**Kick-off: driverless omnidirectional forklift with side clamp and push-off**

Feed mills and packing plants move sacks and cartons in stacks without pallets, and have no room to swing a normal truck. They want a driverless one that takes a stack, squares it from both sides and pushes it right off at the far end. We build each truck for a single customer, about 40 a year, so wearing parts must be replaceable on site.

**Load**
- 1,000 kg, with its centre 500 mm from its back face.
- Stacks 1,550 to 1,700 mm wide, up to 900 deep and 800 high.
- EUR pallets too, entered from their 1,200 mm face. These needn't be clamped.
- Set-down on beds up to 1,500 mm high, reached laden within 15 s.

**Site**
- It drives lengthwise and sideways at 0.7 m/s, and turns on the spot in a 4.7 m aisle.
- Gates are 2.3 m wide and 2.2 m high.
- Floors are smooth, dusty concrete, with ramps up to 3% and up to 25 mm difference in height between left and right wheels.
- Goods lifts limit the empty truck to 4.3 t.

**Interfaces and rules**
- 48 V supply, 10 kW of installed drive power, four hours' work between charges. Customers' chargers have SBX175 plugs.
- The lifting carriage must accept ISO 2328 class II attachments, so that customers can hang on forks.
- ISO 3691-4 applies to driverless trucks among people.

**Cost and workshop**
- Works cost: €90,000 at most.
- We are a plate and sheet-metal shop with welding, turning and light milling. The mill takes pieces up to 750 mm long. Finished weldments don't fit on any machine; we have only a portable boring bar for seats in line.

## Design

**What the load asks**

Three moments matter: carrying the stack, lifting it, and pushing it over the tips. The last is the worst, because the whole tonne then stands at the end of the tines.

Legs beside the load would take the tipping moment, but they would have to straddle 1,700 mm and would run into the beds. So I counterbalance. The push plate's face rests 555 mm ahead of the front axle and the tines end at 1,555. Five steel slabs in the tail, each 0.68 × 0.75 × 0.05 m or 200 kg, have their middle 1.785 m behind that axle. That is 1,785 kg m against 1,555 with the stack over the tips. Chassis, battery and drives must balance mast and handler; I expect them to, but a tilt test has to show it.

I specify 3.4 t empty. Adding up the bodies gives nearer 3.85 t, so I size by the heavier figure, and the specification must be raised to it. A laden front wheel then carries an estimated 1,850 kg in travel and 2,050 with the stack over the tips. I design for the latter.

**Moving sideways on four wheels that must all touch**

Four steered drive units would need eight motors. Four fixed Mecanum wheels need four, and the cost limit settles it. Each wheel is 406 mm across, with nine barrel rollers of 80 mm at 45 degrees. Where one roller hands over to the next, the wheel dips about 0.2 mm; with eight of the same rollers it would be about 0.8.

The price is that one roller carries a whole wheel's load, 18 to 20 kN, which is more than catalogue rollers of this size are meant for. I make the hard treads wearing parts: with the wheel off, each roller comes out after two nuts. At 1,440 treads a year, one mould pays.

A rigid frame would lift a wheel on the uneven floor, and a Mecanum truck then loses its direction. Four sprung wheels cost more than one rocking rear beam on two pins. At 2 degrees each way the beam gives 495 × tan 2° = 17 mm up or down at each wheel, 34 across.

On a 3% ramp, with 3% rolling drag, 4.85 t needs 2.9 kN, or 145 N m a wheel. A 1.5 kW motor through 80:1 gives 350 after losses, and 3,000 rpm gives 0.8 m/s. Behind the bearing housing only 245 mm are left to the truck's middle, and the motor with its plugs takes all of that. So the reducer is a right-angle one and the motor stands upright.

The shaft is of 42CrMo4. With the contact 55 mm outboard of the wheel's middle, its 60 mm nose sees 20.1 kN × 157 mm / 21,200 mm³ = 149 MPa at the root, where it has a 5 mm fillet. As it turns under this load, its fatigue there and at the bearing seat's 1.2 mm fillet must still be worked out. Two opposed 32014 tapered bearings carry it.

**A short mast**

A single-stage mast for 1,500 mm of lift would stand about 2.4 m high, too tall for the gates. Two stages of rolled channel with a 2:1 chain turn 850 mm of cylinder stroke into 1,700. The ram must hold twice the payload and handler, about 37 kN with the inner mast. A 70 mm bore at 140 bar gives over 53 kN. Each leaf chain carries 1,815 kg × 9.81 / 2 = 8.9 kN.

Two tilt cylinders pull 315 mm above the pivot with 21 kN m, against an estimated 16. As the stack passes over the tips, shut valves hold the mast.

**Tines carry, arms square, plate pushes**

Carrying the stack by its sides alone would take some 16 kN a side at a friction as low as 0.3, and crush sacks. So six tines carry it. They are 50 wide and 40 deep, cut from S355 plate, and taper forward. If these six take the whole load at the tips, the worst section is the 36 mm left over the cope at the heel: 1,635 N × 1,135 mm / 10,800 mm³ gives 172 MPa. Two more lie outside them, under the closed arms, and steady the stack's edges. They taper to 16 mm at the tips. If the edge of a 1,700 mm stack bears fully there, their root sees 1,635 N × 1,135 mm / 13,300 mm³ = 140 MPa; a front only 10 to 14 mm thick would see about 300. The six inner tines lie between 95 and 435 mm from the middle, inside the pallet's openings of 72.5 to 455.

The arms only square the stack. Each has five tubes of 70 × 40 × 4 on a 50 mm post, and slides on two chromed bars of 59.5 mm. With 6 kN at the pad's middle the tubes see about 90 MPa, at the cable hole in the lowest one, and the bars 110. The post is 862 mm tall, too long for our mill. I bore both sockets in a 620 mm middle piece and weld the ends on afterwards.

For the pusher, a scissor linkage behind the plate would move the load forward and cost ballast. Two long cylinders on trunnions lie beside the body instead. At 40 bar they push with 10 kN; a tonne sliding at a friction as high as 0.6 needs 5.9. The plate hangs from the roof on rollers in two channels, 10 mm clear of the tines, so dust and torn sacks don't jam it.

These parts work overhead, so I want the usual 1.5 against yield. In channels with 6 mm walls the flange would see an estimated 310 MPa at the peak; with 8 mm it sees 310 × (6/8)² = 174. The roof's ends rest on a 60 mm nose of each outer upright and are welded along it as well as along the upright's front edge. That edge alone, 60 mm high, would leave 300 MPa in the welds. Both seams together have a modulus of 1,900 mm³ per millimetre of throat against 600, which leaves about 95.

**Plate, tube and few tools**

At 40 a year castings would not repay their patterns, so the frames are laser-cut plate, sawn channel and tube, welded. Guide tubes and the mast's pivot lugs are bored loose and welded on while they sit on mandrels; only the pivot seats of chassis and beam are cut in line afterwards. Shim packs at pivots and rollers take up what welding leaves. Covers are 2 mm bent sheet. Their cut edges must be rounded to 0.5 mm before painting, as square ones cut hands and shed paint; the model doesn't have this yet. The deck lids are aluminium, to be lifted by hand. The wheels' metal parts are turned and milled. Motors, reducers, bearings, cylinders, battery and controls are bought, but for a valve driver board and two lamp boards of our own.

**Seeing past its own load**

Four safety scanners look out all round. The front one sits low behind the handler, so the truck travels with the handler 300 mm up and looks under it. With the handler 60 up or less, it looks through a slot in the push plate and the truck creeps at 0.3 m/s. In between it doesn't drive forward.

Stop buttons sit on both corners of the nose, in series, and two more on the tail. With only the right one in front, someone on the left would have to walk round the truck to stop it. But with the handler 300 up, the push cylinders pass 57 mm outside the front two at the same height, and a hand must reach over them.

Two hoses and two cables run over sheaves in the mast, clamped at both ends, to a valve block and an input module on the handler. Most leads to the front of the body lie in ducts on both shelves.

**Building and servicing**

The painted chassis takes the rear beam, then ballast, axle units, power pack, controls and battery. The complete mast is pinned on, the handler hooks over the carriage, and wheels and covers come last. The battery leaves through the front lid's opening, once its plugs are pulled and its screws are out.

**Check**

- 1,000 kg at 500 mm: met for static strength of the tines, 172 MPa against the 335 at which 50 mm S355 plate yields, and for lifting force, 53 kN against 37; fatigue of the tines' welds to be worked out, stability to be tested.
- Stack width: met, pads open from 1,404 to 1,904. Narrower loads ride ungripped.
- Stack depth and height: met, 1,000 and about 930 mm. The plate reaches the tips, so the stack goes right off.
- Taking up a stack without a pallet: not shown. Tilted 1.5 degrees forward, the six inner tines lay 3 mm edges on the floor; whether these slide under sacks has to be tested. If the outer two, blunt and 16 mm thick, catch the stack, they need such edges too.
- EUR pallet: met, 20 mm clear at the tightest side.
- Beds at 1,500: met, 1,748 at the tines' top; 12.5 s at 120 mm/s.
- 0.7 m/s: met lengthwise, 0.8 with the handler at travel height. Sideways the wheels give the same less the rollers' slip, which has to be measured laden.
- Aisle: met, about 4.2 m swept with the arms fully open, if the truck turns about the middle of its length, as these wheels allow. About the middle of the wheels it would sweep 5.1 m.
- Gates: met, 2.0 m wide with the arms open and about 1.95 m high in travel.
- Ramp and uneven floor: met by the figures above. Dust: lip seals and tube plugs are in; to be tested.
- 4.3 t: met, at 3.4 specified or 3.85 added up; to be weighed.
- 48 V and 10 kW: met, four times 1.5 plus a 4 kW pump.
- Four hours: to be tested. 10 kWh allows at most 2.5 kW on average.
- SBX175: met, with a matching socket in the tail.
- ISO 2328 class II: met for attachments whose hooks fit between the end stops, 658 mm apart, with a carriage 407 mm high; missed for loose forks, as its top edge has no notches for their latches, and its lower edge, 250 up at the lowest, keeps standard forks off the floor. The carriage must get these notches, and a gap in its lower edge to let forks on. Will customers take forks that reach 250 mm below it, in place of standard ones?
- ISO 3691-4: to be assessed.
- €90,000: not costed. Fixed wheels, the passive beam and welded plate serve it.
- Wearing parts on site: met for the wheel rollers, with two nuts each; changing pressed-in bushes and mast rollers there has to be tried.

Weak spots to mend or prove: the overloaded treads, and the drive shafts and the welds of channels, roof and tines, which must still be worked out for fatigue. A roller must first last on a test stand under 25 kN, about a quarter above my estimate, as neither masses nor knocks are measured yet. If it fails, the truck needs larger wheels, for in these the rollers have no room to grow. The tilt test must be made with the complete handler on, as all its weight lies ahead of the front axle. The front stop buttons must still be moved to where the push cylinders don't cover them in travel.

I can't release the truck until the tests of the roller, of tilting and of taking up a stack without a pallet have passed, welds and shafts are worked out for fatigue, the truck is costed and assessed to ISO 3691-4, and the front stop buttons are clear of the cylinders. The carriage for forks waits for your answer; the model that follows has neither its notches nor its gap.

design.py (build123d, millimetres) builds the pieces and their assembly, and ends with product, the parts list, where each made piece names the folder of its shop programs. Its other words: bodies: what moves as one, the first standing still; joins: how the copies of a body hold; joints: a tree, each at 0 in the pose drawn; stops: copies that meet at the end of a range; loops: pins that close a linkage; couples: gears, screws, belts and cables; rolls: how it runs on the floor; cables: drawn only; order: each copy with the way it comes from, and how far; show: about six seconds of the product at work; along: threaded on before the wire is fixed; carries: the load of its use; yearly: how many are made in a year; spec: the ratings, loads, sizes and flows of such a product; drives: what moves each axis; tools: tool points with their payload; unit: two parts of one bought reducer or screw. Part 1 of 5:

FILE: design.py
"""Omnidirectional forklift AGV with a push-off clamp. x runs rearward from the front axle; the left side is -y."""

import math
from functools import cache

from build123d import *


SIDES = (-1, 1)  # left, right
X, Y, Z = Vector(1, 0, 0), Vector(0, 1, 0), Vector(0, 0, 1)
CUT = Mode.SUBTRACT
PITCH = {3: 0.5, 4: 0.7, 5: 0.8, 6: 1, 8: 1.25, 10: 1.5, 12: 1.75, 16: 2, 20: 2.5, 24: 3}
CLEAR = {3: 3.4, 4: 4.5, 5: 5.5, 6: 6.6, 8: 9, 10: 11, 12: 13.5, 16: 17.5, 20: 22}

# Wheels, along their axle from the middle of the wheel outward
WHEEL_R, WHEEL_HALF, WHEELBASE, TRACK = 203, 105, 1325, 990
ROLLERS, ROLLER_R, ROLLER_END_R, ROLLER_HALF, ROLLER_ANGLE = 9, 40, 31.7, 78, 45
ROLLER_CIRCLE = WHEEL_R - ROLLER_R
CORE_R, CORE_END_R, CORE_LAND, CORE_BORE, CORE_HALF = 28, 24, 28, 39, 82
NEEDLE_D, NEEDLE_OD, NEEDLE_W = 32, 42, 20  # NK 32/20
THRUST_D, THRUST_OD, THRUST_W, THRUST_WASHER = 30, 47, 4, 1  # AXK 3047 between two washers AS 3047
AXLE_BODY, AXLE_RACE, AXLE_D, RACE_START, RACE_END = 38, NEEDLE_D - 0.01, THRUST_D - 0.02, CORE_HALF - NEEDLE_W - 1, CORE_HALF - 1.5  # raceways and ends are ground
AXLE_SEAT, NUT_SEAT, AXLE_HALF, AXLE_THREAD, SLEEVE_D, SHIELD_D = 120, 127, 141, 10, 36, 52
SEAT_W, SEAT_DEPTH, NECK_W, POCKET_W = SLEEVE_D + 0.2, 26, 10.5, 27
DISC_R, DISC_IN, RECESS_R, RECESS_Z, DISC_BOLT_R, DISC_BOLT_SEAT = 198, 80, 135, 102, 88, 91
HUB_R, HUB_WAIST_R, HUB_WAIST_HALF, HUB_SPIGOT, HUB_FIT_END = 105, 52, 60, 100, 46
HUB_BORE, HUB_KEY, HUB_KEYWAY = 60, (18, 11, 100), 34.4  # DIN 6885, 64.4 across bore and keyway
CAP_R, CAP_T, CAP_SCREW_R = 55, 10, 22
DOWEL_D, DOWEL_PRESS, DOWEL_SLIP = 12, 11.97, 12.02
DOWEL_ANGLES = (205, 205, 333, 333)
HANDS = (1, -1, -1, 1)  # front left, front right, rear left, rear right

# Axle units, along the same axis
TAPER_D, TAPER_OD, TAPER_W, TAPER_FACES = 70, 110, 25, (-130, -210)  # 32014 X, back to back
COLLAR_D, SHAFT_END, STUB_D, STUB_ROOT, STUB_END, STUB_KEY = 85, 100, 40, -228, -310, (12, 8, 63)
HUB_KEY_Z, STUB_KEY_Z, NOSE_FILLET, SEAT_FILLET = -15, -271, 5, 1.2
LOCK_NUT_W, LOCK_PLUG = 14, 12
CONE_SEAT, CUP_SEAT, NOSE_FIT, STUB_FIT, THREAD_RELIEF = TAPER_D + 0.03, TAPER_OD - 0.04, HUB_BORE - 0.04, STUB_D - 0.04, TAPER_FACES[1] + 2  # the seats are ground
HOUSING_D, HOUSING_FLANGE_D, HOUSING_BOLT_R, HOUSING_FACE, HOUSING_SEAT, HOUSING_END = 185, 250, 110, -118, -130, -250
REDUCER_PILOT, REDUCER_BOLT_R, REDUCER_FLANGE, RATIO = 130, 82.5, 15, 80
MOTOR_Z, MOTOR_SEAT, MOTOR_SIDE, MOTOR_LENGTH, MOTOR_PILOT, MOTOR_BOLT_R = -420, 72, 100, 230, 95, 57.5

# Chassis
PLATE, THIN, LUG_T = 20, 6, 12
FRAME_IN, FRAME_LOW, FRAME_TOP, FRAME_FRONT, FLOOR_T = 345, 70, 560, -125, 10
FRAME_OUT = FRAME_IN + PLATE
BULKHEAD_X, HUMP_TOP = 260, 760
BEAM_HALF, BEAM_HIGH, BEAM_GAP, ROCK, BUFFER_H = 140, 135, 8.5, 2, 20
BEAM_WALLS = [WHEELBASE + s * (BEAM_HALF + BEAM_GAP + PLATE / 2) for s in SIDES]
BALLAST_X, BALLAST_LOW, BALLAST_TOP, SLAB_T, SLABS, TIE_RODS = 1660, 130, 880, 50, 5, [(-220, 450), (220, 450)]
PIVOT_D, PIVOT_FLANGE, PIVOT_FLANGE_T, PIVOT_BOLT_R, BUSH_OD, BOSS_D = 50, 100, 12, 38, 60, 88
PIVOT_FIT, BUSH_PRESS, SHIM_PACK = PIVOT_D - 0.16, 0.08, 3  # the pins are c9; shim packs are made up from 0 to 6 to suit the weldments
CONTROL_Z, CONTROL_T, CONTROL_X = 660, 5, (1090, 1640)
CONTROL_SCREWS = [(x, s * 325) for x in BEAM_WALLS for s in SIDES]
BATTERY_X, BATTERY_SIZE, PACK_X = 905, (400, 600, 420), 450
BATTERY_SCREWS = [(BATTERY_X + u, s * 320) for u in (-170, 20) for s in SIDES]  # all ahead of the deck rail
PACK_SCREWS = [(PACK_X + a * 125, s * 58) for a in SIDES for s in SIDES]

# Body
HALF, SHEET, SKIRT_T, LID_T, SEAM = 590, 2, 3, 4, 2
SKIRT_Z, KNUCKLE_Z, SEAM_Z, CREASE_Z, DECK_Z = 98, 228, 572, 895, 964
SKIRT_IN, SHOULDER_IN, LID_HALF = 35, 40, 520
SEAMS = (140, 1012, 1768)
NOSE_X, NOSE_CORNER_X, NOSE_HALF, TAIL_X, TAIL_R = -85, -10, 460, 2010, 70
ARCH_R, ARCH_FLARE, ARCH_LIP, FENDER_X, FENDER_Z = 250, 8, 10, -212, 492
POST_AT, POST_SIDE, POST_TOP, POST_EYE_Z, TAIL_EYE, SONAR_D, EYE_HOLE = (-146, 520), 100, 768, 720, (1886, 828), 20, 20.5
POST_SCREW = (40, 579)
NOSE_LEAD_Y, NOSE_LEAD_HOLE, SHELF_LEAD_HOLE, NOSE_WINDOW = 400, 16, 30, (330, 865)
DUCT_X, DUCT_Y, DUCT_SIZE, DUCT_WALL = (-30, 1740), 428, (120, 40), 2
DUCT_SCREWS = [(x, DUCT_Y) for x in (60, 580, 1100, 1640)]
DUCT_FIXED, DUCT_SLOT = DUCT_SCREWS[1], 14  # one round hole places the duct; its other screws stand in lengthwise slots
PORTALS = (SEAMS[0], SEAMS[1], SEAMS[2] + 21)
STRIP_W, PANEL_SCREW_X, PANEL_SCREW_Z, RAIL_SCREW_Y = 140, 52, (618, 742, 866), (-470, 0, 470)
SILLS, SILL_SIZE, CLINCH_HOLE = (576, 1400), (600, 30), 6.4
SHELF_Z, RAIL_Z = FRAME_TOP + THIN, DECK_Z - SHEET
LID_Z = RAIL_Z + LID_T
CHEVRON_AT, CHEVRON_ARM, CHEVRON_W, CHEVRON_PITCH, CHEVRONS = (437, 731), (41, 50), 27, 98, 5
LAMP_AT, LAMP_SIZE, LAMP_GAP, WINDOW_T = (632, 732), (600, 170), 20, 3
LAMP_HOLES = [(u, v) for u in (-283, 0, 283) for v in (-70, 70)]
GRILLE_AT = (1622, 745)
HOOD_X, HOOD_TOP, HOOD_H, HOOD_SLOPE = 1372, (165, 255), 150, 46
HOOD_SCREWS = [(HOOD_X + a * 280, s * 300) for a in SIDES for s in SIDES]
SCREEN_X, SCREEN_PLATE, SCREEN_SIZE = 435, (410, 480), (180, 220)
SCREEN_PLATE_SCREWS = [(SCREEN_X + a * 190, s * 225) for a in SIDES for s in SIDES]
SCREEN_SCREWS = [(SCREEN_X + a * 100, s * 120) for a in SIDES for s in SIDES]
DECK_STRIPS, DECK_STRIP_SIZE, STRIP_T = (135, 715, 925), (50, 740), 2
PULLS, PULL_SIZE = [(x, s * 460) for x in (500, HOOD_X) for s in SIDES], (100, 30)
TRACK_SENSOR_AT, TRACK_SENSOR_SCREW = (640, 490), 50
CROSS_SENSORS = [(200, 0), (1125, 0)]  # they lie across the tape of forward travel
TAIL_SCREWS = [(s * (FRAME_IN + PLATE / 2), z) for s in SIDES for z in (300, 500)]
STOPS_AT, KEY_AT, ANTENNA_AT, RESET_AT, NOSE_STOP_Z, SWITCH_HOLE = [(-430, 800), (430, 800)], (-430, 700), (-430, 620), (430, 730), 840, 22.3
CHARGE_AT, CHARGE_MOUTH, CHARGE_SIZE, CHARGE_SCREW = (430, 660), (72, 27), (120, 50, 45), 50  # takes an SBX175 plug with pilot contacts
ISOLATOR_AT, ISOLATOR_KNOB, ISOLATOR_SIZE, ISOLATOR_SCREW = (430, 585), 50, (96, 64, 55), 38

# Four scanners look out under handler, skirts and tail; their planes lie 52 from their feet, 174, 87 and 68 over the floor
SCANNER_SIDE, SCANNER_SCREWS, SCANNER_PLUG, SCANNER_FOOT_T, BRACKET_T = 80, [(-26, s * 48) for s in SIDES], (12, 50, 18), 4, 8
FRONT_SCANNER, SIDE_SCANNER, TAIL_SCANNER = (-242, 115, 122), (800, 420, 139), (1885, 0, BALLAST_LOW - FLOOR_T)
SCAN_SLOT = (380, 104, 190)  # half width, foot and head of the slot through which the front scanner looks while the handler is down
FRONT_LEAD, SHELF_LEADS = (52, 118), [(x, 520) for x in (TRACK_SENSOR_AT[0], SIDE_SCANNER[0])]

# Mast
MAST_X, MAST_DEPTH, MAST_HALF, FLANGE_W, CHANNEL_T = -207, 130, 360, 55, 20
MAST_FRONT, MAST_BACK = MAST_X - MAST_DEPTH / 2, MAST_X + MAST_DEPTH / 2
MAST_LOW, MAST_TOP, MAST_CAP_T, MAST_CAP_X, TIE_T, FOOT_T = 95, 1790, 40, -15, 25, 40
HOIST_EYE, HOIST_EYE_R, INCLINOMETER_Z = (-111, 1022), 48, 800
INNER_HALF, INNER_LOW, INNER_TOP, STROKE = 297, 155, 1755, 850
RELIEF_Y, RELIEF_W, RELIEF_DEPTH, RELIEF_R = INNER_HALF - FLANGE_W / 2, 70, 3, 4  # the inner channels run free of the ties
PIVOT_AT, TILT_EYE, TILT_LENGTH, TILT_Y, TILT_RANGE = (-70, 385), (-85, 700), 300, 290, (-2, 4)
PIN_D, EYE_W, EYE_GAP, EYE_R = 25, 30, 31, 24
PIN_GRIP, SHIM_T, CLIP_GAP = EYE_GAP + 2 * LUG_T, 1, 1.2  # the shim is picked to suit the welded lugs
MAST_ROLLER_D, MAST_ROLLER_STUD, MAST_ROLLER_Z, CARRIAGE_ROLLER_Z = 89.4, 20, (215, 850), (215, 800)
MAST_STUD_LENGTH = CHANNEL_T  # even without shims it stays out of the track of the carriage's side rollers
MAST_ROLLER_RACE = (25, 7, 37, 39.5)  # radius, start and end of the ring, and reach of the side roller
RAM_BORE, RAM_OD, RAM_PORT, OVERRUN = 70, 82, 55, 15
RAM_X, ENCODER_AT, ENCODER_SIZE, WIRE_OFF, WIRE_EYE = -205, (-180, 172), (36, 50, 60), 19, 16
ANCHOR_TIE, ANCHOR_TIE_Z, ANCHOR_SHANK, ANCHOR_DEPTH = (35, 90), 1025, (-45, 75), 38
ANCHOR_X, ANCHOR_Z = MAST_BACK + ANCHOR_TIE[0] / 2, ANCHOR_TIE_Z + ANCHOR_TIE[1] / 2 + LUG_T
ANCHOR_SCREWS = [(ANCHOR_X, s * y) for s in SIDES for y in (50, 160)]
HOSE_D, HOSE_CLAMP, HOSE_CLAMP_DROP, HOSE_GROOVE = 10, (30, 58, 20), 22, (21.5, 9.6)
HOSE_CLAMP_SCREWS = [(0, s * 19.5) for s in SIDES]
CROSSHEAD_SCREWS = [(a * (MAST_DEPTH - CHANNEL_T) / 2, 30) for a in SIDES]
SHEAVE_Z, SHEAVE_R, SHEAVE_RIM, CHAIN_R, CHAIN_Y, SHEAVE_BORE = 1650, 60, 70, 67, 85, 28
SHEAVE_X, HOSE_Y = ANCHOR_X - CHAIN_R, CHAIN_Y + EYE_GAP + LUG_T
SHEAVE_LUGS = [CHAIN_Y + (k - 0.5) * (EYE_GAP + LUG_T) for k in range(3)]
SHEAVE_GRIP = SHEAVE_LUGS[-1] - SHEAVE_LUGS[0] + LUG_T
KEEPER_R, KEEPER_WRAP, KEEPER_SCREW = SHEAVE_RIM + 3, 55, 35
KEEPER_SCREWS = [(SHEAVE_X + a * KEEPER_SCREW, s * HOSE_Y) for s in SIDES for a in SIDES]
CHEEK_IN, CHAIN_BEAM_Z = 209, 325
FACE_X, FACE_T, FACE_Z, FACE_LIP, FACE_HALF = -312, 15, (250, 657), 13, 370  # ISO 2328 class II
CARRIAGE_BAR_Z, CARRIAGE_BACK, CHEEK_BACK = [z - s * (FACE_LIP + 50) for z, s in zip(FACE_Z, SIDES)], FACE_X + FACE_T + PLATE, MAST_BACK - 23
TRAVEL_HEIGHT = 300  # of the handler: the front scanner looks under it, and the front sonars under its push cylinders
HEIGHT_SWITCH_AT, HEIGHT_SWITCH_D, HEIGHT_SWITCH_LENGTH = (CHEEK_BACK + 3, CHEEK_IN + TIE_T / 2, 1050), 18, 70  # it sees a cheek of the carriage from 170 to 870 up

# Handler
TIP_X, HEEL_X, TINE_LOW, TINE_TOP, TINE_W, BARS, BAR_PITCH = -1678, -420, 8, 48, 50, 8, 210
TINE_TIP, JAW_X, JAW_TOP = -1555, -460, 88
BAR_Y = [(k - (BARS - 1) / 2) * BAR_PITCH for k in range(BARS)]
ROOF_Z, ROOF_BAR, ROOF_BEAM, ROOF_HALF, TUBE_WALL, TUBE_R = 1045, (70, 40), (70, 60), 770, 3, 6
UPRIGHT_X, HOOK_UPRIGHT_Y, UPRIGHT_T, HOSE_ARM_END, BAR_T = -400, 315, 15, -185, 25
ROOF_X, ROOF_TIP, PLUG_T, BEAM_WALL = UPRIGHT_X - ROOF_BEAM[0], -1660, 4, 4
TINE_Y = sorted(s * y for s in SIDES for y in (120, HOOK_UPRIGHT_Y, 410))  # they enter the 1200 face of a EUR pallet, whose openings reach from 72.5 to 455
CHISEL_Z, CHISEL_EDGE, CHISEL_LENGTH, PICK_TILT = 32, 3, 150, -1.5  # at that tilt the edges lie on the floor
ARM_OUT, ARM_X, RIB_H, RIB_T, RIB_PITCH, RIB_LOW, RIBS, POST_T = 780, (-397, -362), 70, 40, 198, 55, 5, 50
RIB_Z = [RIB_LOW + RIB_H / 2 + k * RIB_PITCH for k in range(RIBS)]
ARM_Y, ARM_IN, ARM_TOP, PAD_X = ARM_OUT - RIB_T / 2, ARM_OUT - RIB_T, RIB_Z[-1] + RIB_H / 2, (-1673, -550)
GUIDE_X, GUIDE_Z, SLIDE_D, GUIDE_BORE, GUIDE_OD, SLIDE_IN, BAR_HOLE = -355, (RIB_Z[1], RIB_Z[3]), 60, 63, 76, 137, 66
LINER_OD, LINER_LENGTH, LINER_BACK = 65, 40, 32
SLIDE_FIT = SLIDE_D - 0.5  # this play takes up what the welding jig leaves; the bars are ground and take 0.02 of chrome a side
SLIDE_SOCKET, SLIDE_END = SLIDE_FIT - 0.06, ARM_Y + POST_T / 2
POST_SEAMS = [RIB_Z[2] + s * 310 for s in SIDES]
BRACKET_END, BRACKET_H, BRACKET_SLOT, BRACKET_WEB, CLAMP_WASHER = -225, 78, (-258, 30), 21, (17, 28, 2.5)
TOE_CAP_X, TOE_LEAD, GLAND_D = TIP_X + BRACKET_T + 2, (-440, 108), 12
CLAMP_AT, CLAMP_RANGE, CLAMP_LENGTH = (-345, 416), (-35, 215), 362
PUSH_Y, PUSH_AT, PUSH_DROOP, PUSH_EYE, PUSH_LENGTH, PUSH_OD = 640, (-345, 545), 3.4, 95, 1105, 52
PUSH_PIN = (PUSH_AT[0] - PUSH_EYE * math.cos(math.radians(PUSH_DROOP)), PUSH_AT[1] + PUSH_EYE * math.sin(math.radians(PUSH_DROOP)))
TRUNNION_W, TRUNNION_D, CABLE_TIES = 74, 16, (406, 760)
UPRIGHT_Y = [PUSH_Y + s * (TRUNNION_W + 1 + UPRIGHT_T) / 2 for s in SIDES]
GUIDE_ENDS = (HOOK_UPRIGHT_Y + TIE_T / 2, UPRIGHT_Y[1] + UPRIGHT_T / 2)
CLAMP_END, LINERS = ARM_IN - GUIDE_ENDS[0], (GUIDE_ENDS[0] + LINER_BACK, GUIDE_ENDS[1] - LINER_BACK - LINER_LENGTH)
HOOK_SCREWS, VALVE_Z, VALVE_SCREW_Y, HOSE_WAY = [(-430, 150), (-430, 220)], 840, 150, (-366, 945)
CLAMP_ENCODER, TIE_UNIT_Y, HANDLER_HUB, HANDLER_SOCKETS = (-395, RIB_Z[-1]), 230, (60, 115, 35), 10
PUSHER_X, PUSHER_TUBE, PUSHER_HALF, PUSHER_Z, PUSHER_T, PLATE_TOP = -512, (80, 40), 690, (58, 995), 3, 975
PUSH_STROKE = PUSHER_X - PUSHER_TUBE[0] // 2 - PUSHER_T - TINE_TIP  # the plate goes right out to the tips
PUSHER_RAILS = (PUSHER_Z[0] + PUSHER_TUBE[1] / 2, SCAN_SLOT[2] + 30, PUSH_PIN[1], VALVE_Z + WIRE_OFF)

# The pusher hangs from the roof on four combined rollers, in rolled channels beside two of the bars
TRACK_BAR_Y, TRACK_SECTION, TRACK_END = BAR_Y[-2], (69, 32, 8), -160
TRACK_Y, TRACK_Z = TRACK_BAR_Y - ROOF_BAR[0] / 2, ROOF_Z + 4 - TRACK_SECTION[0] / 2  # the channels stand 4 proud of the roof, to clear the push plate
TRACK_ROLLER_D, TRACK_ROLLER_STUD, TRACK_ROLLER_X, TRACK_ROLLER_RACE = 52.5, 16, (-640, -200), (15, 5, 24, 27)
HANGER_Y = TRACK_Y - TRACK_SECTION[2] - 1 - TRACK_ROLLER_RACE[-1] - SHIM_PACK  # its outer face
ROOF_GAP, BRIDGE_T, BRIDGE_LAP, BRIDGE_NOTCH = (425, TRACK_Y), 50, 85, 11  # hanger and channel pass through the roof beam, over a bridge

# Units on the control plate: middle, and length, width and height
DRIVER_SIZE, DRIVERS_AT = (170, 110, 55), [(x, s * 245) for x in (1200, 1430) for s in SIDES]
UNITS = {
    "Pump controller": ((1430, 100), (170, 130, 70)),
    "Contactor": ((1265, 50), (70, 60, 90)),
    "Main fuse": ((1150, 50), (80, 50, 40)),
    "Bus block": ((1200, 135), (170, 60, 40)),
    "Converter": ((1185, -100), (140, 90, 45)),
    "Safety relay": ((1585, -165), (70, 310, 100)),
    "Sensor hub": ((1585, 118), (60, 175, 35)),
    "Computer": ((1400, -38), (200, 110, 60)),
}
SOCKETS = {"Servo driver": 6, "Pump controller": 4, "Contactor": 3, "Main fuse": 4, "Bus block": 8, "Converter": 8, "Safety relay": 22, "Sensor hub": 14, "Computer": 6}
UNIT_Z, EAR_T, SOCKET_H = CONTROL_Z + CONTROL_T, 3, 10
BOARD_AT, BOARD_SIZE, BOARD_T, BOARD_LIFT = (1400, -142), (150, 90), 1.6, 10
BOARD_HOLES = [(a * 70, s * 40) for a in SIDES for s in SIDES]
BOARD_PLUGS = {"supply": (-67, -9), "bus": (-12, 36), "left lamp": (30, 36), "right lamp": (52, 36), "pack": (-26, -36), "handler": (32, -36)}
LAMP_BOARD_SIZE, LAMP_PLUG, PLUG_H = (584, 158), (266, 54), 8


# Features


def on(point, way):
    """A place whose z points that way."""
    return Plane(Vector(point), z_dir=Vector(way)).location


def ring(radius, count, start=0.0):
    return [(radius * math.cos(a := math.radians(start + 360 * k / count)), radius * math.sin(a)) for k in range(count)]


def shifted(centre, points):
    return [(centre[0] + u, centre[1] + v) for u, v in points]


def mirrored(*corners):
    """The right half of an outline, and its image."""
    return [*corners, *[(-c[0], *c[1:]) for c in reversed(corners) if c[0]]]


def polygon(corners):
    """A face; a third number rounds that corner."""
    face = Face(Wire.make_polygon([c[:2] for c in corners]))
    for corner in corners:
        if len(corner) > 2:
            face = face.fillet_2d(corner[2], [face.vertices().sort_by_distance(corner[:2])[0]])
    return face


def outline(*corners, mode=Mode.ADD):
    add(polygon(corners), mode=mode)


def window(u0, u1, v0, v1, radius, mode=CUT):
    with Locations(((u0 + u1) / 2, (v0 + v1) / 2)):
        RectangleRounded(u1 - u0, v1 - v0, radius, mode=mode)


def holes(diameter, places):
    with Locations(*places):
        Circle(diameter / 2, mode=CUT)


def inset(line, by):
    """The open line, moved to its left."""
    points = [Vector(*p[:2]) for p in line]
    lefts = [Z.cross((b - a).normalized()) for a, b in zip(points, points[1:])]
    pairs = zip([lefts[0], *lefts], [*lefts, lefts[-1]])
    return [tuple(p + (m + n) * (by / (1 + m.dot(n))))[:2] for p, (m, n) in zip(points, pairs)]


def folded(line, thickness, radius):
    """The section of a bent sheet: its outer face follows the line, which turns left at each bend."""
    inner = inset(line, thickness)
    outline(line[0], *[(*p, radius + thickness) for p in line[1:-1]], line[-1], inner[-1], *[(*p, radius) for p in inner[-2:0:-1]], inner[0])


def bevel(line, z0, z1, draw_in, radius):
    """A strip of sheet that leans in from the line at z0 to z1, with rounded hips."""
    rim, edge = ([(*p, z) for p in points] for z, points in ((z0, line), (z1, inset(line, draw_in))))
    walls = [(rim[k - 1], rim[k], edge[k], edge[k - 1]) for k in range(len(line))]
    skin, mouth = Solid(Shell([Face(Wire.make_polygon(corners)) for corners in (rim, edge, *walls)])), line[0][0]
    inside = lambda shape: abs(shape.center().X - mouth) > 1 and min(z0, z1) + 1 < shape.center().Z < max(z0, z1) - 1
    skin = skin.fillet(radius, skin.edges().filter_by(inside))
    add(Solid.thicken(Shell(skin.faces().filter_by(inside)), -SHEET))


def block(x0, x1, y0, y1, z0, z1, mode=Mode.ADD):
    with Locations(((x0 + x1) / 2, (y0 + y1) / 2, (z0 + z1) / 2)):
        Box(abs(x1 - x0), abs(y1 - y0), abs(z1 - z0), mode=mode)


def rod(diameter, z0, z1, places=(Location(),), mode=Mode.ADD):
    with Locations(*places), Locations((0, 0, (z0 + z1) / 2)):
        Cylinder(diameter / 2, abs(z1 - z0), mode=mode)


def turned(*profile, places=(Location(),), mode=Mode.ADD):
    """A profile of (radius, z), revolved about z."""
    with Locations(*places):
        add(Solid.revolve(Plane.XZ * polygon(profile), 360, Axis.Z), mode=mode)


def tapped(size, depth, places):
    """Blind tapped holes, drilled three pitches deeper."""
    core, floor = (size - PITCH[size]) / 2, -depth - 3 * PITCH[size]
    turned((0, 1), (size / 2, 1), (size / 2, -depth), (core, -depth), (core, floor), (0, floor - 0.6 * core), places=places, mode=CUT)


def hexagon(across, z0, z1, mode=Mode.ADD):
    with BuildSketch(Plane.XY.offset(z0)) as sketch:
        RegularPolygon(across / 2, 6, major_radius=False)
    extrude(sketch.sketch, z1 - z0, mode=mode)


def box_section(size, wall=TUBE_WALL):
    RectangleRounded(*size, TUBE_R)
    RectangleRounded(size[0] - 2 * wall, size[1] - 2 * wall, TUBE_R - wall, mode=CUT)


def roller_place(k, hand):
    """z along the roller's axle, x away from the wheel's."""
    return Rot(0, 0, 360 * k / ROLLERS) * Pos(ROLLER_CIRCLE, 0, 0) * Rot(-ROLLER_ANGLE * hand, 0, 0)


def ears(size):
    """Where the two screws of a cased unit lie."""
    return [(s * (size[0] / 2 + 8), 0) for s in SIDES]


def sockets(size, count):
    """Where its sockets lie: in rows along its longer side."""
    long, short = max(size[:2]), min(size[:2])
    rows = 1 if count < 4 else 2
    places = [(long * ((k // rows + 0.5) / (count // rows) - 0.5), short * ((k % rows + 0.5) / rows - 0.5)) for k in range(count)]
    return places if size[0] >= size[1] else [(v, u) for u, v in places]


# Wheels and axle units


def wheel_disc(hand):
    dowel, *bolts = ring(DISC_BOLT_R, ROLLERS, -90 * hand)
    bore = HUB_SPIGOT / 2
    with BuildPart() as part:
        turned((bore + 1, DISC_IN), (DISC_R - 2, DISC_IN), (DISC_R, DISC_IN + 2), (DISC_R, WHEEL_HALF - 2), (DISC_R - 2, WHEEL_HALF),
               (RECESS_R, WHEEL_HALF), (RECESS_R - 3, RECESS_Z), (bore, RECESS_Z), (bore, DISC_IN + 1))
        rod(DOWEL_SLIP, DISC_IN, WHEEL_HALF, [dowel], CUT)
        with Locations(*[(u, v, RECESS_Z) for u, v in bolts]):
            CounterBoreHole(CLEAR[10] / 2, 8.75, RECESS_Z - DISC_BOLT_SEAT)
        # Each roller's axle lies in a seat, passes a neck and has its nut in a pocket.
        for width, start, end in ((SEAT_W, AXLE_SEAT - SEAT_DEPTH, AXLE_SEAT), (NECK_W, AXLE_SEAT, NUT_SEAT), (POCKET_W, NUT_SEAT, NUT_SEAT + 40)):
            with BuildSketch(*[Plane(roller_place(k, hand)).offset(start) for k in range(ROLLERS)]):
                SlotCenterPoint((30, 0), (0, 0), width)
            extrude(amount=end - start, mode=CUT)
    return part.part


def make_right_hand_disc():
    return wheel_disc(1)


def make_left_hand_disc():
    return wheel_disc(-1)


def make_hub():
    spigot, bore = HUB_SPIGOT / 2 - 0.03, HUB_BORE / 2
    end = [(HUB_WAIST_R, HUB_WAIST_HALF), (HUB_R, HUB_WAIST_HALF), (HUB_R, DISC_IN - 1), (HUB_R - 1, DISC_IN), (spigot, DISC_IN), (spigot, RECESS_Z - 1), (spigot - 1, RECESS_Z)]
    with BuildPart() as part:
        turned(*end, (bore + 1, RECESS_Z), (bore + 1, HUB_FIT_END + 1), (bore, HUB_FIT_END), (bore, NOSE_FILLET + 1 - RECESS_Z), (bore + NOSE_FILLET + 1, -RECESS_Z),
               *[(r, -z) for r, z in reversed(end)])
        block(0, HUB_KEYWAY, -HUB_KEY[0] / 2, HUB_KEY[0] / 2, -RECESS_Z, RECESS_Z, CUT)
        for s in SIDES:
            dowel, *bolts = ring(s * DISC_BOLT_R, ROLLERS)
            rod(DOWEL_PRESS, s * HUB_WAIST_HALF, s * DISC_IN, [dowel], CUT)
            rod(10, s * HUB_WAIST_HALF, s * DISC_IN, bolts, CUT)
    return part.part


def make_hub_cap():
    with BuildPart() as part:
        turned((0, 0), (CAP_R, 0), (CAP_R, CAP_T - 1.5), (CAP_R - 1.5, CAP_T), (0, CAP_T))
        with Locations(*[(0, s * CAP_SCREW_R, CAP_T) for s in SIDES]):
            CounterBoreHole(CLEAR[8] / 2, 7, 6)
    return part.part


def make_roller_core():
    """Its outside is blasted and primed for the tread's bond, and its two tapers key the tread. The mould closes on its two bare ends, which are turned with the bearings' seats."""
    seat, bore = CORE_HALF - NEEDLE_W, NEEDLE_OD / 2 - 0.03
    end = [(CORE_R, CORE_LAND), (CORE_END_R, ROLLER_HALF), (CORE_END_R, CORE_HALF), (bore + 0.5, CORE_HALF), (bore, CORE_HALF - 0.5), (bore, seat), (CORE_BORE / 2, seat)]
    with BuildPart() as part:
        turned(*end, *[(r, -z) for r, z in reversed(end)])
    return part.part


def make_roller_tread():
    with BuildPart() as part:
        with BuildSketch(Plane.XZ):
            with BuildLine():
                ThreePointArc((ROLLER_END_R, -ROLLER_HALF), (ROLLER_R, 0), (ROLLER_END_R, ROLLER_HALF))
                Polyline((ROLLER_END_R, ROLLER_HALF), (CORE_END_R, ROLLER_HALF), (CORE_R, CORE_LAND), (CORE_R, -CORE_LAND), (CORE_END_R, -ROLLER_HALF), (ROLLER_END_R, -ROLLER_HALF))
            make_face()
        revolve(axis=Axis.Z)
    return part.part


def make_roller_axle():
    """The needles run on it. It is stout enough to slope no more at the bearings than the core does."""
    thread, seat, race = AXLE_THREAD / 2, AXLE_D / 2, AXLE_RACE / 2
    centre = [(0, AXLE_HALF - 2.5), (2.5 * math.tan(math.radians(30)), AXLE_HALF)]  # it is ground between centres
    end = [*centre, (thread - 1, AXLE_HALF), (thread, AXLE_HALF - 1), (thread, AXLE_SEAT + 4), (thread - 1.15, AXLE_SEAT + 4), (thread - 1.15, AXLE_SEAT), (seat - 0.5, AXLE_SEAT), (seat, AXLE_SEAT - 0.5),
           (seat, CORE_HALF - 0.3), (race, RACE_END), (race, RACE_START), (AXLE_BODY / 2, RACE_START - 4)]
    with BuildPart() as part:
        turned(*end, *[(r, -z) for r, z in reversed(end)])
    return part.part


def make_roller_sleeve():
    """It lies in the disc's seat; its flange backs the thrust bearing, and its lip reaches over the end of the core."""
    bore, outside, shield, lip = THRUST_D / 2 + 0.03, SLEEVE_D / 2, SHIELD_D / 2, CORE_END_R + 0.3
    mouth, face, end = ROLLER_HALF + 1.5, CORE_HALF + THRUST_W, AXLE_SEAT - 0.2
    with BuildPart() as part:
        turned((bore + 0.3, face), (lip, face), (lip, mouth), (shield, mouth), (shield, face), (shield - 3, face + 3), (outside, face + 3),
               (outside, end - 0.5), (outside - 0.5, end), (bore + 0.3, end), (bore, end - 0.3), (bore, face + 0.3))
    return part.part


def make_drive_shaft():
    nose, seat, screw, stub, relief = NOSE_FIT / 2, CONE_SEAT / 2, TAPER_D / 2, STUB_FIT / 2, THREAD_RELIEF
    with BuildPart() as part:
        turned((0, SHAFT_END), (nose - 1, SHAFT_END), (nose, SHAFT_END - 1), (nose, -RECESS_Z, NOSE_FILLET), (COLLAR_D / 2 - 1, -RECESS_Z), (COLLAR_D / 2, -RECESS_Z - 1),
               (COLLAR_D / 2, TAPER_FACES[0]), (seat, TAPER_FACES[0], SEAT_FILLET), (seat, relief), (screw - 1.5, relief), (screw - 1.5, relief - 4), (screw, relief - 4),
               (screw, STUB_ROOT + 1.5), (screw - 1.5, STUB_ROOT), (stub, STUB_ROOT), (stub, STUB_END + 1), (stub - 1, STUB_END), (0, STUB_END))
        for (width, height, length), top, z in ((HUB_KEY, HUB_BORE / 2 + 4, HUB_KEY_Z), (STUB_KEY, STUB_D / 2 + 3, STUB_KEY_Z)):
            with BuildSketch(Plane.YZ.offset(top - height)), Locations((0, z)):
                SlotOverall(length, width, rotation=90)
            extrude(amount=height, mode=CUT)
        tapped(8, 22, [Pos(0, s * CAP_SCREW_R, SHAFT_END) for s in SIDES])
    return part.part


LOCK_WAY = on((0, 0, TAPER_FACES[1] - LOCK_NUT_W / 2), Y)  # a key reaches the lock nut's screw through this plugged hole


def make_bearing_housing():
    bore, body, flange, pilot = CUP_SEAT / 2, HOUSING_D / 2, HOUSING_FLANGE_D / 2, REDUCER_PILOT / 2
    outer, inner = TAPER_FACES[0] - TAPER_W, TAPER_FACES[1] + TAPER_W
    with BuildPart() as part:
        turned((bore + 1, HOUSING_FACE), (flange - 1, HOUSING_FACE), (flange, HOUSING_FACE - 1), (flange, HOUSING_SEAT), (body, HOUSING_SEAT), (body, HOUSING_END + 1),
               (body - 1, HOUSING_END), (pilot + 1, HOUSING_END), (pilot, HOUSING_END + 1), (pilot, HOUSING_END + 14), (bore + 1, HOUSING_END + 14), (bore, HOUSING_END + 15),
               (bore, inner), (bore - 5, inner), (bore - 5, outer), (bore, outer), (bore, HOUSING_FACE - 1))
        rod(CLEAR[12], HOUSING_SEAT, HOUSING_FACE, ring(HOUSING_BOLT_R, 8, 22.5), CUT)
        tapped(10, 24, [on((u, v, HOUSING_END), -Z) for u, v in ring(REDUCER_BOLT_R, 4, 45)])
        rod(LOCK_PLUG, 0, HOUSING_D, [LOCK_WAY], CUT)
    return part.part


# Chassis weldment


def axle_holes(x):
    holes(HOUSING_D + 0.4, [(x, WHEEL_R)])
    holes(12, shifted((x, WHEEL_R), ring(HOUSING_BOLT_R, 8, 22.5)))


def pivot_holes(centre):
    """The pin's hole is cut in line with its mate after welding."""
    holes(PIVOT_D, [centre])
    holes(8, shifted(centre, ring(PIVOT_BOLT_R, 4, 45)))


def make_side_plate():
    front, rear, end = WHEELBASE - BEAM_HALF - BEAM_GAP, WHEELBASE + BEAM_HALF + BEAM_GAP, TAIL_X - SHEET
    stop = WHEEL_R + BEAM_HIGH + BUFFER_H + round(FRAME_OUT * math.tan(math.radians(ROCK)), 1)
    with BuildPart() as part:
        with BuildSketch(Plane.XZ):
            outline((FRAME_FRONT, FRAME_LOW), (front, FRAME_LOW), (front, stop, 15), (rear, stop, 15), (rear, FRAME_LOW), (rear + 60, FRAME_LOW),
                    (BALLAST_X - PLATE, BALLAST_LOW - FLOOR_T), (end - 60, BALLAST_LOW - FLOOR_T), (end, KNUCKLE_Z + 20), (end, SHELF_Z),
                    (BULKHEAD_X + 220, SHELF_Z), (BULKHEAD_X + 50, HUMP_TOP), (BULKHEAD_X - 30, HUMP_TOP), (BULKHEAD_X - 90, SHELF_Z), (FRAME_FRONT, SHELF_Z))
            axle_holes(0)
            pivot_holes(PIVOT_AT)
            for x0, x1, low in ((340, 650, 180), (720, 1020, 180), (BALLAST_X + 30, end - 80, 230)):
                window(x0, x1, low, FRAME_TOP - 95, 50)
        extrude(amount=PLATE / 2, both=True)
        tapped(8, 18, [on((end, 0, z), X) for _, z in TAIL_SCREWS[:2]])
    return part.part


def make_floor():
    with BuildPart() as part:
        with BuildSketch(Plane.XY.offset(FRAME_LOW)):
            outline((FRAME_FRONT + PLATE, -FRAME_IN), (BEAM_WALLS[0] - PLATE / 2, -FRAME_IN), (BEAM_WALLS[0] - PLATE / 2, FRAME_IN), (FRAME_FRONT + PLATE, FRAME_IN))
            holes(10, BATTERY_SCREWS + PACK_SCREWS)
            holes(20, CROSS_SENSORS)
            holes(5, [(x, y + s * TRACK_SENSOR_SCREW) for x, y in CROSS_SENSORS for s in SIDES])
        extrude(amount=FLOOR_T)
    return part.part


def make_front_plate():
    low, high = PIVOT_AT[1] - 75, PIVOT_AT[1] + 85
    with BuildPart() as part:
        with BuildSketch(Plane.YZ.offset(FRAME_FRONT)):
            outline(*mirrored((FRAME_IN, FRAME_LOW), (FRAME_IN, low), (FRAME_IN - 40, low, 10), (FRAME_IN - 40, high, 10), (FRAME_IN, high), (FRAME_IN, FRAME_TOP)))
            window(-220, 220, low, high, 30)
            holes(40, [(0, MAST_LOW + 20)])  # the lift hose
            holes(NOSE_LEAD_HOLE, [FRONT_LEAD])
        extrude(amount=PLATE)
    return part.part


def make_front_bulkhead():
    with BuildPart() as part:
        with BuildSketch(Plane.YZ.offset(BULKHEAD_X)):
            outline(*mirrored((FRAME_IN, FRAME_LOW + FLOOR_T), (FRAME_IN, HUMP_TOP), (170, HUMP_TOP), (170, 420, 40)))
            window(-240, 240, FRAME_LOW + 65, 340, 40)
        extrude(amount=PLATE)
    return part.part


def make_beam_wall():
    with BuildPart() as part:
        with BuildSketch(Plane.YZ):
            outline(*mirrored((FRAME_IN, FRAME_LOW), (FRAME_IN, CONTROL_Z)))
            window(-280, 280, 380, 600, 30)
            for s in SIDES:
                window(s * 205 - 80, s * 205 + 80, FRAME_LOW + 55, 320, 30)
            pivot_holes((0, WHEEL_R))
        extrude(amount=PLATE / 2, both=True)
        tapped(6, 16, [Pos(0, y, CONTROL_Z) for _, y in CONTROL_SCREWS[:2]])
    return part.part


def make_ballast_wall():
    with BuildPart() as part:
        with BuildSketch(Plane.YZ.offset(BALLAST_X - PLATE)):
            outline(*mirrored((FRAME_IN, BALLAST_LOW - FLOOR_T), (FRAME_IN, FRAME_TOP)))
            window(-270, 270, BALLAST_LOW + 30, 390, 30)  # a driver reaches the pivot screws through it
            holes(20, TIE_RODS)
        extrude(amount=PLATE)
    return part.part


def make_ballast_floor():
    with BuildPart() as part:
        block(BALLAST_X, BALLAST_X + SLABS * SLAB_T + 20, -FRAME_IN, FRAME_IN, BALLAST_LOW - FLOOR_T, BALLAST_LOW)
        rod(5, BALLAST_LOW - FLOOR_T, BALLAST_LOW, shifted(TAIL_SCANNER, SCANNER_SCREWS), CUT)
    return part.part


def make_ballast_slab():
    with BuildPart() as part:
        with BuildSketch(Plane.YZ):
            window(5 - FRAME_IN, FRAME_IN - 5, BALLAST_LOW, BALLAST_TOP, 25, Mode.ADD)
            holes(CLEAR[20], TIE_RODS)
        extrude(amount=SLAB_T)
        tapped(16, 30, [Pos(SLAB_T / 2, 0, BALLAST_TOP)])  # for a hoisting eye
    return part.part


def lug(reach, foot, thickness, bore, head=28):
    """An eye at the origin, on a foot that lies reach away along x."""
    with BuildPart() as part:
        with BuildSketch(Plane.XZ):
            outline((reach, -foot), (reach, foot), (0, head), (0, -head))
            Circle(head)
            holes(bore, [(0, 0)])
        extrude(amount=thickness / 2, both=True)
    return part.part


def make_tilt_anchor():
    return lug(BULKHEAD_X - TILT_EYE[0] - TILT_LENGTH, 45, LUG_T, PIN_D + 0.2)


def make_shelf():
    with BuildPart() as part:
        with BuildSketch():
            end = PORTALS[2] + STRIP_W / 2
            outline((NOSE_X + SKIRT_T, FRAME_OUT), (end, FRAME_OUT), (end, HALF - SKIRT_T), (NOSE_CORNER_X + 2.5, HALF - SKIRT_T), (NOSE_X + SKIRT_T, NOSE_HALF - 2))
            holes(SHELF_LEAD_HOLE, SHELF_LEADS)
            holes(5, DUCT_SCREWS)
        extrude(amount=THIN / 2, both=True)
    return part.part


def make_portal():
    side, top = HALF - SHEET - THIN, RAIL_Z - THIN
    with BuildPart() as part:
        with BuildSketch(Plane.YZ):
            outline(*mirrored((0, CREASE_Z - 5), (side - 80, CREASE_Z - 5, 30), (side - 80, SHELF_Z), (side, SHELF_Z), (side, CREASE_Z - 5), (side - SHOULDER_IN, top)))
        extrude(amount=THIN / 2, both=True)
    return part.part


def make_screw_strip():
    with BuildPart() as part:
        with BuildSketch(Plane.XZ):
            window(-STRIP_W / 2, STRIP_W / 2, SEAM_Z + SEAM, CREASE_Z - 8, 3, Mode.ADD)
            holes(6, [(s * PANEL_SCREW_X, z) for s in SIDES for z in PANEL_SCREW_Z])
        extrude(amount=THIN / 2, both=True)
    return part.part


def make_sill():
    """Backs the lower edge of a side panel."""
    with BuildPart() as part:
        Box(SILL_SIZE[0], THIN, SILL_SIZE[1], align=(Align.CENTER, Align.CENTER, Align.MIN))
    return part.part


def make_deck_rail():
    with BuildPart() as part:
        with BuildSketch(Plane.XY.offset(RAIL_Z - THIN)):
            RectangleRounded(STRIP_W, 2 * (LID_HALF + 20), 3)
            holes(6, [(s * PANEL_SCREW_X, y) for s in SIDES for y in RAIL_SCREW_Y])
        extrude(amount=THIN)
    return part.part


def arch_leg(radius, z):
    """How far from the axle the flared leg of an arch lies at that height."""
    flare = math.radians(ARCH_FLARE)
    return (radius - (z - WHEEL_R) * math.sin(flare)) / math.cos(flare)


def front_arch(start, low):
    radius = ARCH_R + THIN
    return [(arch_leg(radius, low), low), (arch_leg(radius, WHEEL_R + radius), WHEEL_R + radius), (start, WHEEL_R + radius)]


def rear_arch(low):
    radius = ARCH_R + THIN
    return [(arch_leg(radius, low), low), (0, WHEEL_R + radius / math.sin(math.radians(ARCH_FLARE))), (-arch_leg(radius, low), low)]


def arch_liner(line, side, legs):
    """A rolled strip from the chassis out past the skirt; its legs are cut back as the skirt leans in."""
    lip, flare = HALF + ARCH_LIP, math.radians(ARCH_FLARE)
    with BuildPart() as part:
        with BuildSketch(Plane.XZ.offset(-side * FRAME_OUT)):
            folded(line, THIN, ARCH_R)
        extrude(amount=FRAME_OUT - lip, dir=(0, -side, 0))
        for leg in legs:
            with BuildSketch(Plane((leg * arch_leg(ARCH_R, KNUCKLE_Z), side * lip, KNUCKLE_Z), x_dir=(0, leg, 0), z_dir=(leg * math.cos(flare), 0, math.sin(flare)))):
                inward = -leg * side
                outline((0, 0), (inward * 1.2 * SKIRT_IN, 1.2 * (SKIRT_Z - KNUCKLE_Z)), (-inward * 10, 1.2 * (SKIRT_Z - KNUCKLE_Z)), (-inward * 10, 0))
            extrude(amount=2 * THIN, both=True, mode=CUT)
    return part.part


def make_left_front_arch():
    return arch_liner(front_arch(FENDER_X, SKIRT_Z - 2), -1, [1])


def make_right_front_arch():
    return mirror(make_left_front_arch(), Plane.XZ)


def make_rear_arch():
    return arch_liner(rear_arch(SKIRT_Z - 2), -1, SIDES)


def make_left_skirt():
    radius, end = ARCH_R + THIN, SEAMS[2] - SEAM
    with BuildPart() as part:
        with BuildSketch(Plane.YZ.offset(FENDER_X)):
            folded([(-HALF, SEAM_Z - SEAM / 2), (-HALF, KNUCKLE_Z), (SKIRT_IN - HALF, SKIRT_Z)], SKIRT_T, SKIRT_T)
        extrude(amount=end - FENDER_X)
        with BuildSketch(Plane.XZ):
            foot, corner, start = front_arch(FENDER_X - 10, 0)
            outline(foot, (*corner, radius), start, (start[0], 0))
            foot, apex, other = shifted((WHEELBASE, 0), rear_arch(0))
            outline(foot, (*apex, radius), other)
            outline((FENDER_X - 10, FENDER_Z), (NOSE_CORNER_X, FENDER_Z), (NOSE_CORNER_X, SEAM_Z), (FENDER_X - 10, SEAM_Z))
        extrude(amount=HALF, mode=CUT)
    return part.part


def make_right_skirt():
    return mirror(make_left_skirt(), Plane.XZ)


def make_fender():
    with BuildPart() as part:
        with BuildSketch(Plane.XZ):
            folded([(NOSE_CORNER_X + 20, FENDER_Z), (FENDER_X, FENDER_Z), (FENDER_X, WHEEL_R + ARCH_R + THIN)], SKIRT_T, SKIRT_T)
        extrude(amount=(HALF - SKIRT_T - FRAME_OUT) / 2, both=True)
    return part.part


def make_nose_filler():
    with BuildPart() as part:
        with BuildSketch():
            folded([(NOSE_X, -FRAME_OUT), (NOSE_X, -NOSE_HALF), (NOSE_CORNER_X - 2.7, 4.7 - HALF)], SKIRT_T, SKIRT_T)
        extrude(amount=(SEAM_Z - SEAM / 2 - FENDER_Z) / 2, both=True)
    return part.part


def make_sensor_post():
    with BuildPart() as part:
        with BuildSketch(Plane.XY.offset(FENDER_Z)):
            box_section((POST_SIDE, POST_SIDE))
        extrude(amount=POST_TOP - SKIRT_T - FENDER_Z)
        rod(EYE_HOLE, -POST_SIDE, POST_SIDE, [on((0, 0, POST_EYE_Z), Y)], CUT)  # the sonar goes through both walls
        rod(4, -POST_SIDE, POST_SIDE, [on((POST_SCREW[0], 0, POST_SCREW[1]), Y)], CUT)
    return part.part


def make_post_cap():
    with BuildPart() as part:
        with BuildSketch():
            RectangleRounded(POST_SIDE, POST_SIDE, TUBE_R)
        extrude(amount=SKIRT_T)
    return part.part


def make_sensor_bracket():
    with BuildPart() as part:
        with BuildSketch():
            outline(*mirrored((70, FRAME_OUT - TRACK_SENSOR_AT[1]), (70, 15, 8)))
            holes(5, [(s * TRACK_SENSOR_SCREW, 0) for s in SIDES])
            holes(20, [(0, 0)])
        extrude(amount=THIN / 2, both=True)
    return part.part


def scanner_bracket(reach):
    """It is welded to the chassis that far behind the scanner's middle."""
    front, half = SCANNER_SIDE / 2 + 2, SCANNER_SCREWS[1][1] + 10
    with BuildPart() as part:
        with BuildSketch():
            outline((-reach, -half), (front, -half, 10), (front, half, 10), (-reach, half))
            holes(5, SCANNER_SCREWS)
        extrude(amount=-BRACKET_T)
    return part.part

def make_front_scanner_bracket():
    return scanner_bracket(FRAME_FRONT - FRONT_SCANNER[0])


def make_side_scanner_bracket():
    return scanner_bracket(SIDE_SCANNER[1] - FRAME_OUT)


# Rear beam


def make_beam_end():
    with BuildPart() as part:
        with BuildSketch(Plane.XZ):
            window(-BEAM_HALF, BEAM_HALF, WHEEL_R - BEAM_HIGH, WHEEL_R + BEAM_HIGH, 20, Mode.ADD)
            axle_holes(0)
        extrude(amount=PLATE / 2, both=True)
        tapped(8, 14, [Pos(0, 0, WHEEL_R + BEAM_HIGH)])
    return part.part


def make_beam_web():
    with BuildPart() as part:
        with BuildSketch(Plane.YZ):
            Rectangle(2 * FRAME_IN, 160)
            holes(BOSS_D, [(0, 0)])
        extrude(amount=PLATE / 2, both=True)
    return part.part


def make_pivot_boss():
    bore, outside = BUSH_OD / 2, BOSS_D / 2 - 0.02
    with BuildPart() as part:
        turned((bore, 0), (outside - 3, 0), (outside, -3), (outside, 3 - PLATE), (outside - 3, -PLATE), (bore, -PLATE))  # bored in line after welding
    return part.part


def make_pivot_pin():
    pin, flange, tip = PIVOT_FIT / 2, PIVOT_FLANGE / 2, -2 * PLATE - BEAM_GAP
    with BuildPart() as part:
        turned((0, tip), (pin - 1, tip), (pin, tip + 1), (pin, 0), (flange, 0), (flange, PIVOT_FLANGE_T - 1), (flange - 1, PIVOT_FLANGE_T), (0, PIVOT_FLANGE_T))
        rod(CLEAR[8], 0, PIVOT_FLANGE_T, ring(PIVOT_BOLT_R, 4, 45), CUT)
    return part.part


# Covers

NOSE = [(SEAMS[0] - SEAM, HALF), (NOSE_CORNER_X, HALF), (NOSE_X, NOSE_HALF), (NOSE_X, -NOSE_HALF), (NOSE_CORNER_X, -HALF), (SEAMS[0] - SEAM, -HALF)]
TAIL = [(SEAMS[2] + SEAM, -HALF), (TAIL_X, -HALF), (TAIL_X, HALF), (SEAMS[2] + SEAM, HALF)]
SOCKET_SCREWS = [(y + s * reach, z) for (y, z), reach in ((CHARGE_AT, CHARGE_SCREW), (ISOLATOR_AT, ISOLATOR_SCREW)) for s in SIDES]
NOSE_STOPS = [on(((NOSE_X + NOSE_CORNER_X) / 2, s * (NOSE_HALF + HALF) / 2, NOSE_STOP_Z), (NOSE_HALF - HALF, s * (NOSE_CORNER_X - NOSE_X), 0)) for s in SIDES]  # on the corners
LID_INSET = HALF - LID_HALF
PANEL_SCREWS = [(x + s * PANEL_SCREW_X, z) for x in PORTALS for s in SIDES for z in PANEL_SCREW_Z][:-3]
DECK_SCREWS = [(x + s * PANEL_SCREW_X, y) for x in PORTALS for s in SIDES for y in RAIL_SCREW_Y]
FRONT_LID_SCREWS, REAR_LID_SCREWS, TAIL_TOP_SCREWS = [DECK_SCREWS[k] for k in (0, 2, 6, 8)], [DECK_SCREWS[k] for k in (9, 11, 12, 14)], DECK_SCREWS[15:]


def side_panel(x0, x1):
    with BuildSketch(Plane.YZ.offset(x0 + SEAM)) as section:
        folded([(-LID_HALF - SEAM, DECK_Z), (SHOULDER_IN - HALF, DECK_Z), (-HALF, CREASE_Z), (-HALF, SEAM_Z + SEAM / 2)], SHEET, SHEET)
    extrude(section.sketch, x1 - x0 - 2 * SEAM)


def make_left_lamp_panel():
    slope = math.degrees(math.atan2(CHEVRON_ARM[1], CHEVRON_ARM[0]))
    with BuildPart() as part:
        side_panel(*SEAMS[:2])
        with BuildSketch(Plane.XZ.offset(HALF)):
            for s in SIDES:
                with Locations(*[(CHEVRON_AT[0] + CHEVRON_ARM[0] / 2 + k * CHEVRON_PITCH, CHEVRON_AT[1] + s * CHEVRON_ARM[1] / 2) for k in range(CHEVRONS)]):
                    SlotCenterToCenter(math.hypot(*CHEVRON_ARM), CHEVRON_W, rotation=s * slope)
            for size, places in ((6, PANEL_SCREWS[3:9]), (4, shifted(LAMP_AT, LAMP_HOLES))):
                with Locations(*places):
                    Circle(CLEAR[size] / 2)
        extrude(amount=-SHEET, mode=CUT)
    return part.part


def make_right_lamp_panel():
    return mirror(make_left_lamp_panel(), Plane.XZ)


def make_left_rear_panel():
    with BuildPart() as part:
        side_panel(*SEAMS[1:])
        with BuildSketch(Plane.XZ.offset(HALF)):
            with Locations(*PANEL_SCREWS[9:]):
                Circle(CLEAR[6] / 2)
            for row in range(-3, 4):
                with Locations((GRILLE_AT[0], GRILLE_AT[1] + 8.5 * row)):
                    SlotOverall(52 - 13 * abs(row), 4.5)
        extrude(amount=-SHEET, mode=CUT)
    return part.part


def make_right_rear_panel():
    return mirror(make_left_rear_panel(), Plane.XZ)


def make_lamp_window():
    with BuildPart() as part:
        with BuildSketch():
            RectangleRounded(*LAMP_SIZE, 6)
            holes(CLEAR[5], LAMP_HOLES)  # room for the acrylic to grow
        extrude(amount=WINDOW_T)
    return part.part


def make_nose_band():
    with BuildPart() as part:
        with BuildSketch(Plane.XY.offset(SEAM_Z + SEAM / 2)):
            folded(NOSE, SHEET, SHEET)
        extrude(amount=CREASE_Z - SEAM_Z - SEAM / 2)
        with BuildSketch(Plane.YZ.offset(NOSE_X)):
            window(-NOSE_WINDOW[0], NOSE_WINDOW[0], SEAM_Z - 40, NOSE_WINDOW[1], 20, Mode.ADD)  # tilt rods and hoses
            with Locations(*[(s * NOSE_LEAD_Y, POST_EYE_Z) for s in SIDES]):
                Circle(NOSE_LEAD_HOLE / 2)
        extrude(amount=SHEET, mode=CUT)
        rod(CLEAR[6], -HALF, HALF, [on((x, 0, z), Y) for x, z in PANEL_SCREWS[:3]], CUT)
        rod(SWITCH_HOLE, -SHEET, 0, NOSE_STOPS, CUT)
    return part.part


def make_nose_shoulder():
    with BuildPart() as part:
        bevel(NOSE, CREASE_Z + 1.05, DECK_Z, SHOULDER_IN, 2 * SHEET)
    return part.part


def make_nose_top():
    with BuildPart() as part:
        with BuildSketch(Plane.XY.offset(RAIL_Z)):
            outline(*inset(NOSE, SHOULDER_IN + 1.9), *reversed(inset(NOSE, LID_INSET - SEAM)))
        extrude(amount=SHEET)
    return part.part


def make_tail_band():
    with BuildPart() as part:
        with BuildSketch(Plane.XY.offset(KNUCKLE_Z)):
            folded(TAIL, SHEET, TAIL_R - SHEET)
        extrude(amount=CREASE_Z - KNUCKLE_Z)
        rod(EYE_HOLE, -HALF, HALF, [on((TAIL_EYE[0], 0, TAIL_EYE[1]), Y)], CUT)
        with BuildSketch(Plane.YZ.offset(TAIL_X)):
            with Locations(CHARGE_AT):
                RectangleRounded(CHARGE_MOUTH[0] + 4, CHARGE_MOUTH[1] + 4, 3)
            for size, places in ((CLEAR[8], TAIL_SCREWS), (SWITCH_HOLE, [*STOPS_AT, KEY_AT, ANTENNA_AT, RESET_AT]), (ISOLATOR_KNOB + 2, [ISOLATOR_AT]), (CLEAR[5], SOCKET_SCREWS)):
                with Locations(*places):
                    Circle(size / 2)
        extrude(amount=-SHEET, mode=CUT)
    return part.part


def make_tail_shoulder():
    with BuildPart() as part:
        bevel(TAIL, CREASE_Z + 1.05, DECK_Z, SHOULDER_IN, TAIL_R + 13)
    return part.part


def make_tail_skirt():
    with BuildPart() as part:
        bevel(TAIL, KNUCKLE_Z - 0.55, SKIRT_Z, SKIRT_IN, TAIL_R + 3)
    return part.part


def make_tail_top():
    a, b, c, d = inset(TAIL, SHOULDER_IN + 1.9)
    with BuildPart() as part:
        with BuildSketch(Plane.XY.offset(RAIL_Z)):
            outline(a, (*b, TAIL_R + 1), (*c, TAIL_R + 1), d)
            holes(CLEAR[6], TAIL_TOP_SCREWS)
        extrude(amount=SHEET)
    return part.part


def make_front_lid():
    with BuildPart() as part:
        with BuildSketch(Plane.XY.offset(RAIL_Z)):
            outline((SEAMS[1] - SEAM / 2, LID_HALF), *inset(NOSE, LID_INSET)[1:-1], (SEAMS[1] - SEAM / 2, -LID_HALF))
            window(SCREEN_X - 165, SCREEN_X + 165, -200, 200, 15)
            holes(CLEAR[6], FRONT_LID_SCREWS)
            holes(CLINCH_HOLE, SCREEN_PLATE_SCREWS)
            with Locations(*PULLS[:2]):
                RectangleRounded(*PULL_SIZE, 5, mode=CUT)
        extrude(amount=LID_T)
    return part.part


def make_rear_lid():
    with BuildPart() as part:
        with BuildSketch(Plane.XY.offset(RAIL_Z)):
            window(SEAMS[1] + SEAM / 2, SEAMS[2] - SEAM / 2, -LID_HALF, LID_HALF, 3, Mode.ADD)
            window(HOOD_X - 240, HOOD_X + 240, -330, 330, 15)  # the hood is open to the control bay
            holes(CLEAR[6], REAR_LID_SCREWS + HOOD_SCREWS)
            with Locations(*PULLS[2:]):
                RectangleRounded(*PULL_SIZE, 5, mode=CUT)
        extrude(amount=LID_T)
    return part.part


def make_screen_plate():
    with BuildPart() as part:
        with BuildSketch(Plane.XY.offset(LID_Z)):
            with Locations((SCREEN_X, 0)):
                RectangleRounded(*SCREEN_PLATE, 10)
                RectangleRounded(*SCREEN_SIZE, 4, mode=CUT)
            holes(CLEAR[5], SCREEN_PLATE_SCREWS)
            holes(CLEAR[4], SCREEN_SCREWS)
        extrude(amount=LID_T)
    return part.part


def make_deck_strip():
    with BuildPart() as part:
        with BuildSketch():
            RectangleRounded(*DECK_STRIP_SIZE, 8)
        extrude(amount=STRIP_T)
    return part.part


def hood_reach(height):
    """How far the hood's inner face lies outside its top at that height over the lid."""
    slope = math.radians(HOOD_SLOPE)
    return SHEET * math.sin(slope) + (HOOD_H - SHEET * (2 - math.cos(slope)) - height) / math.tan(slope)
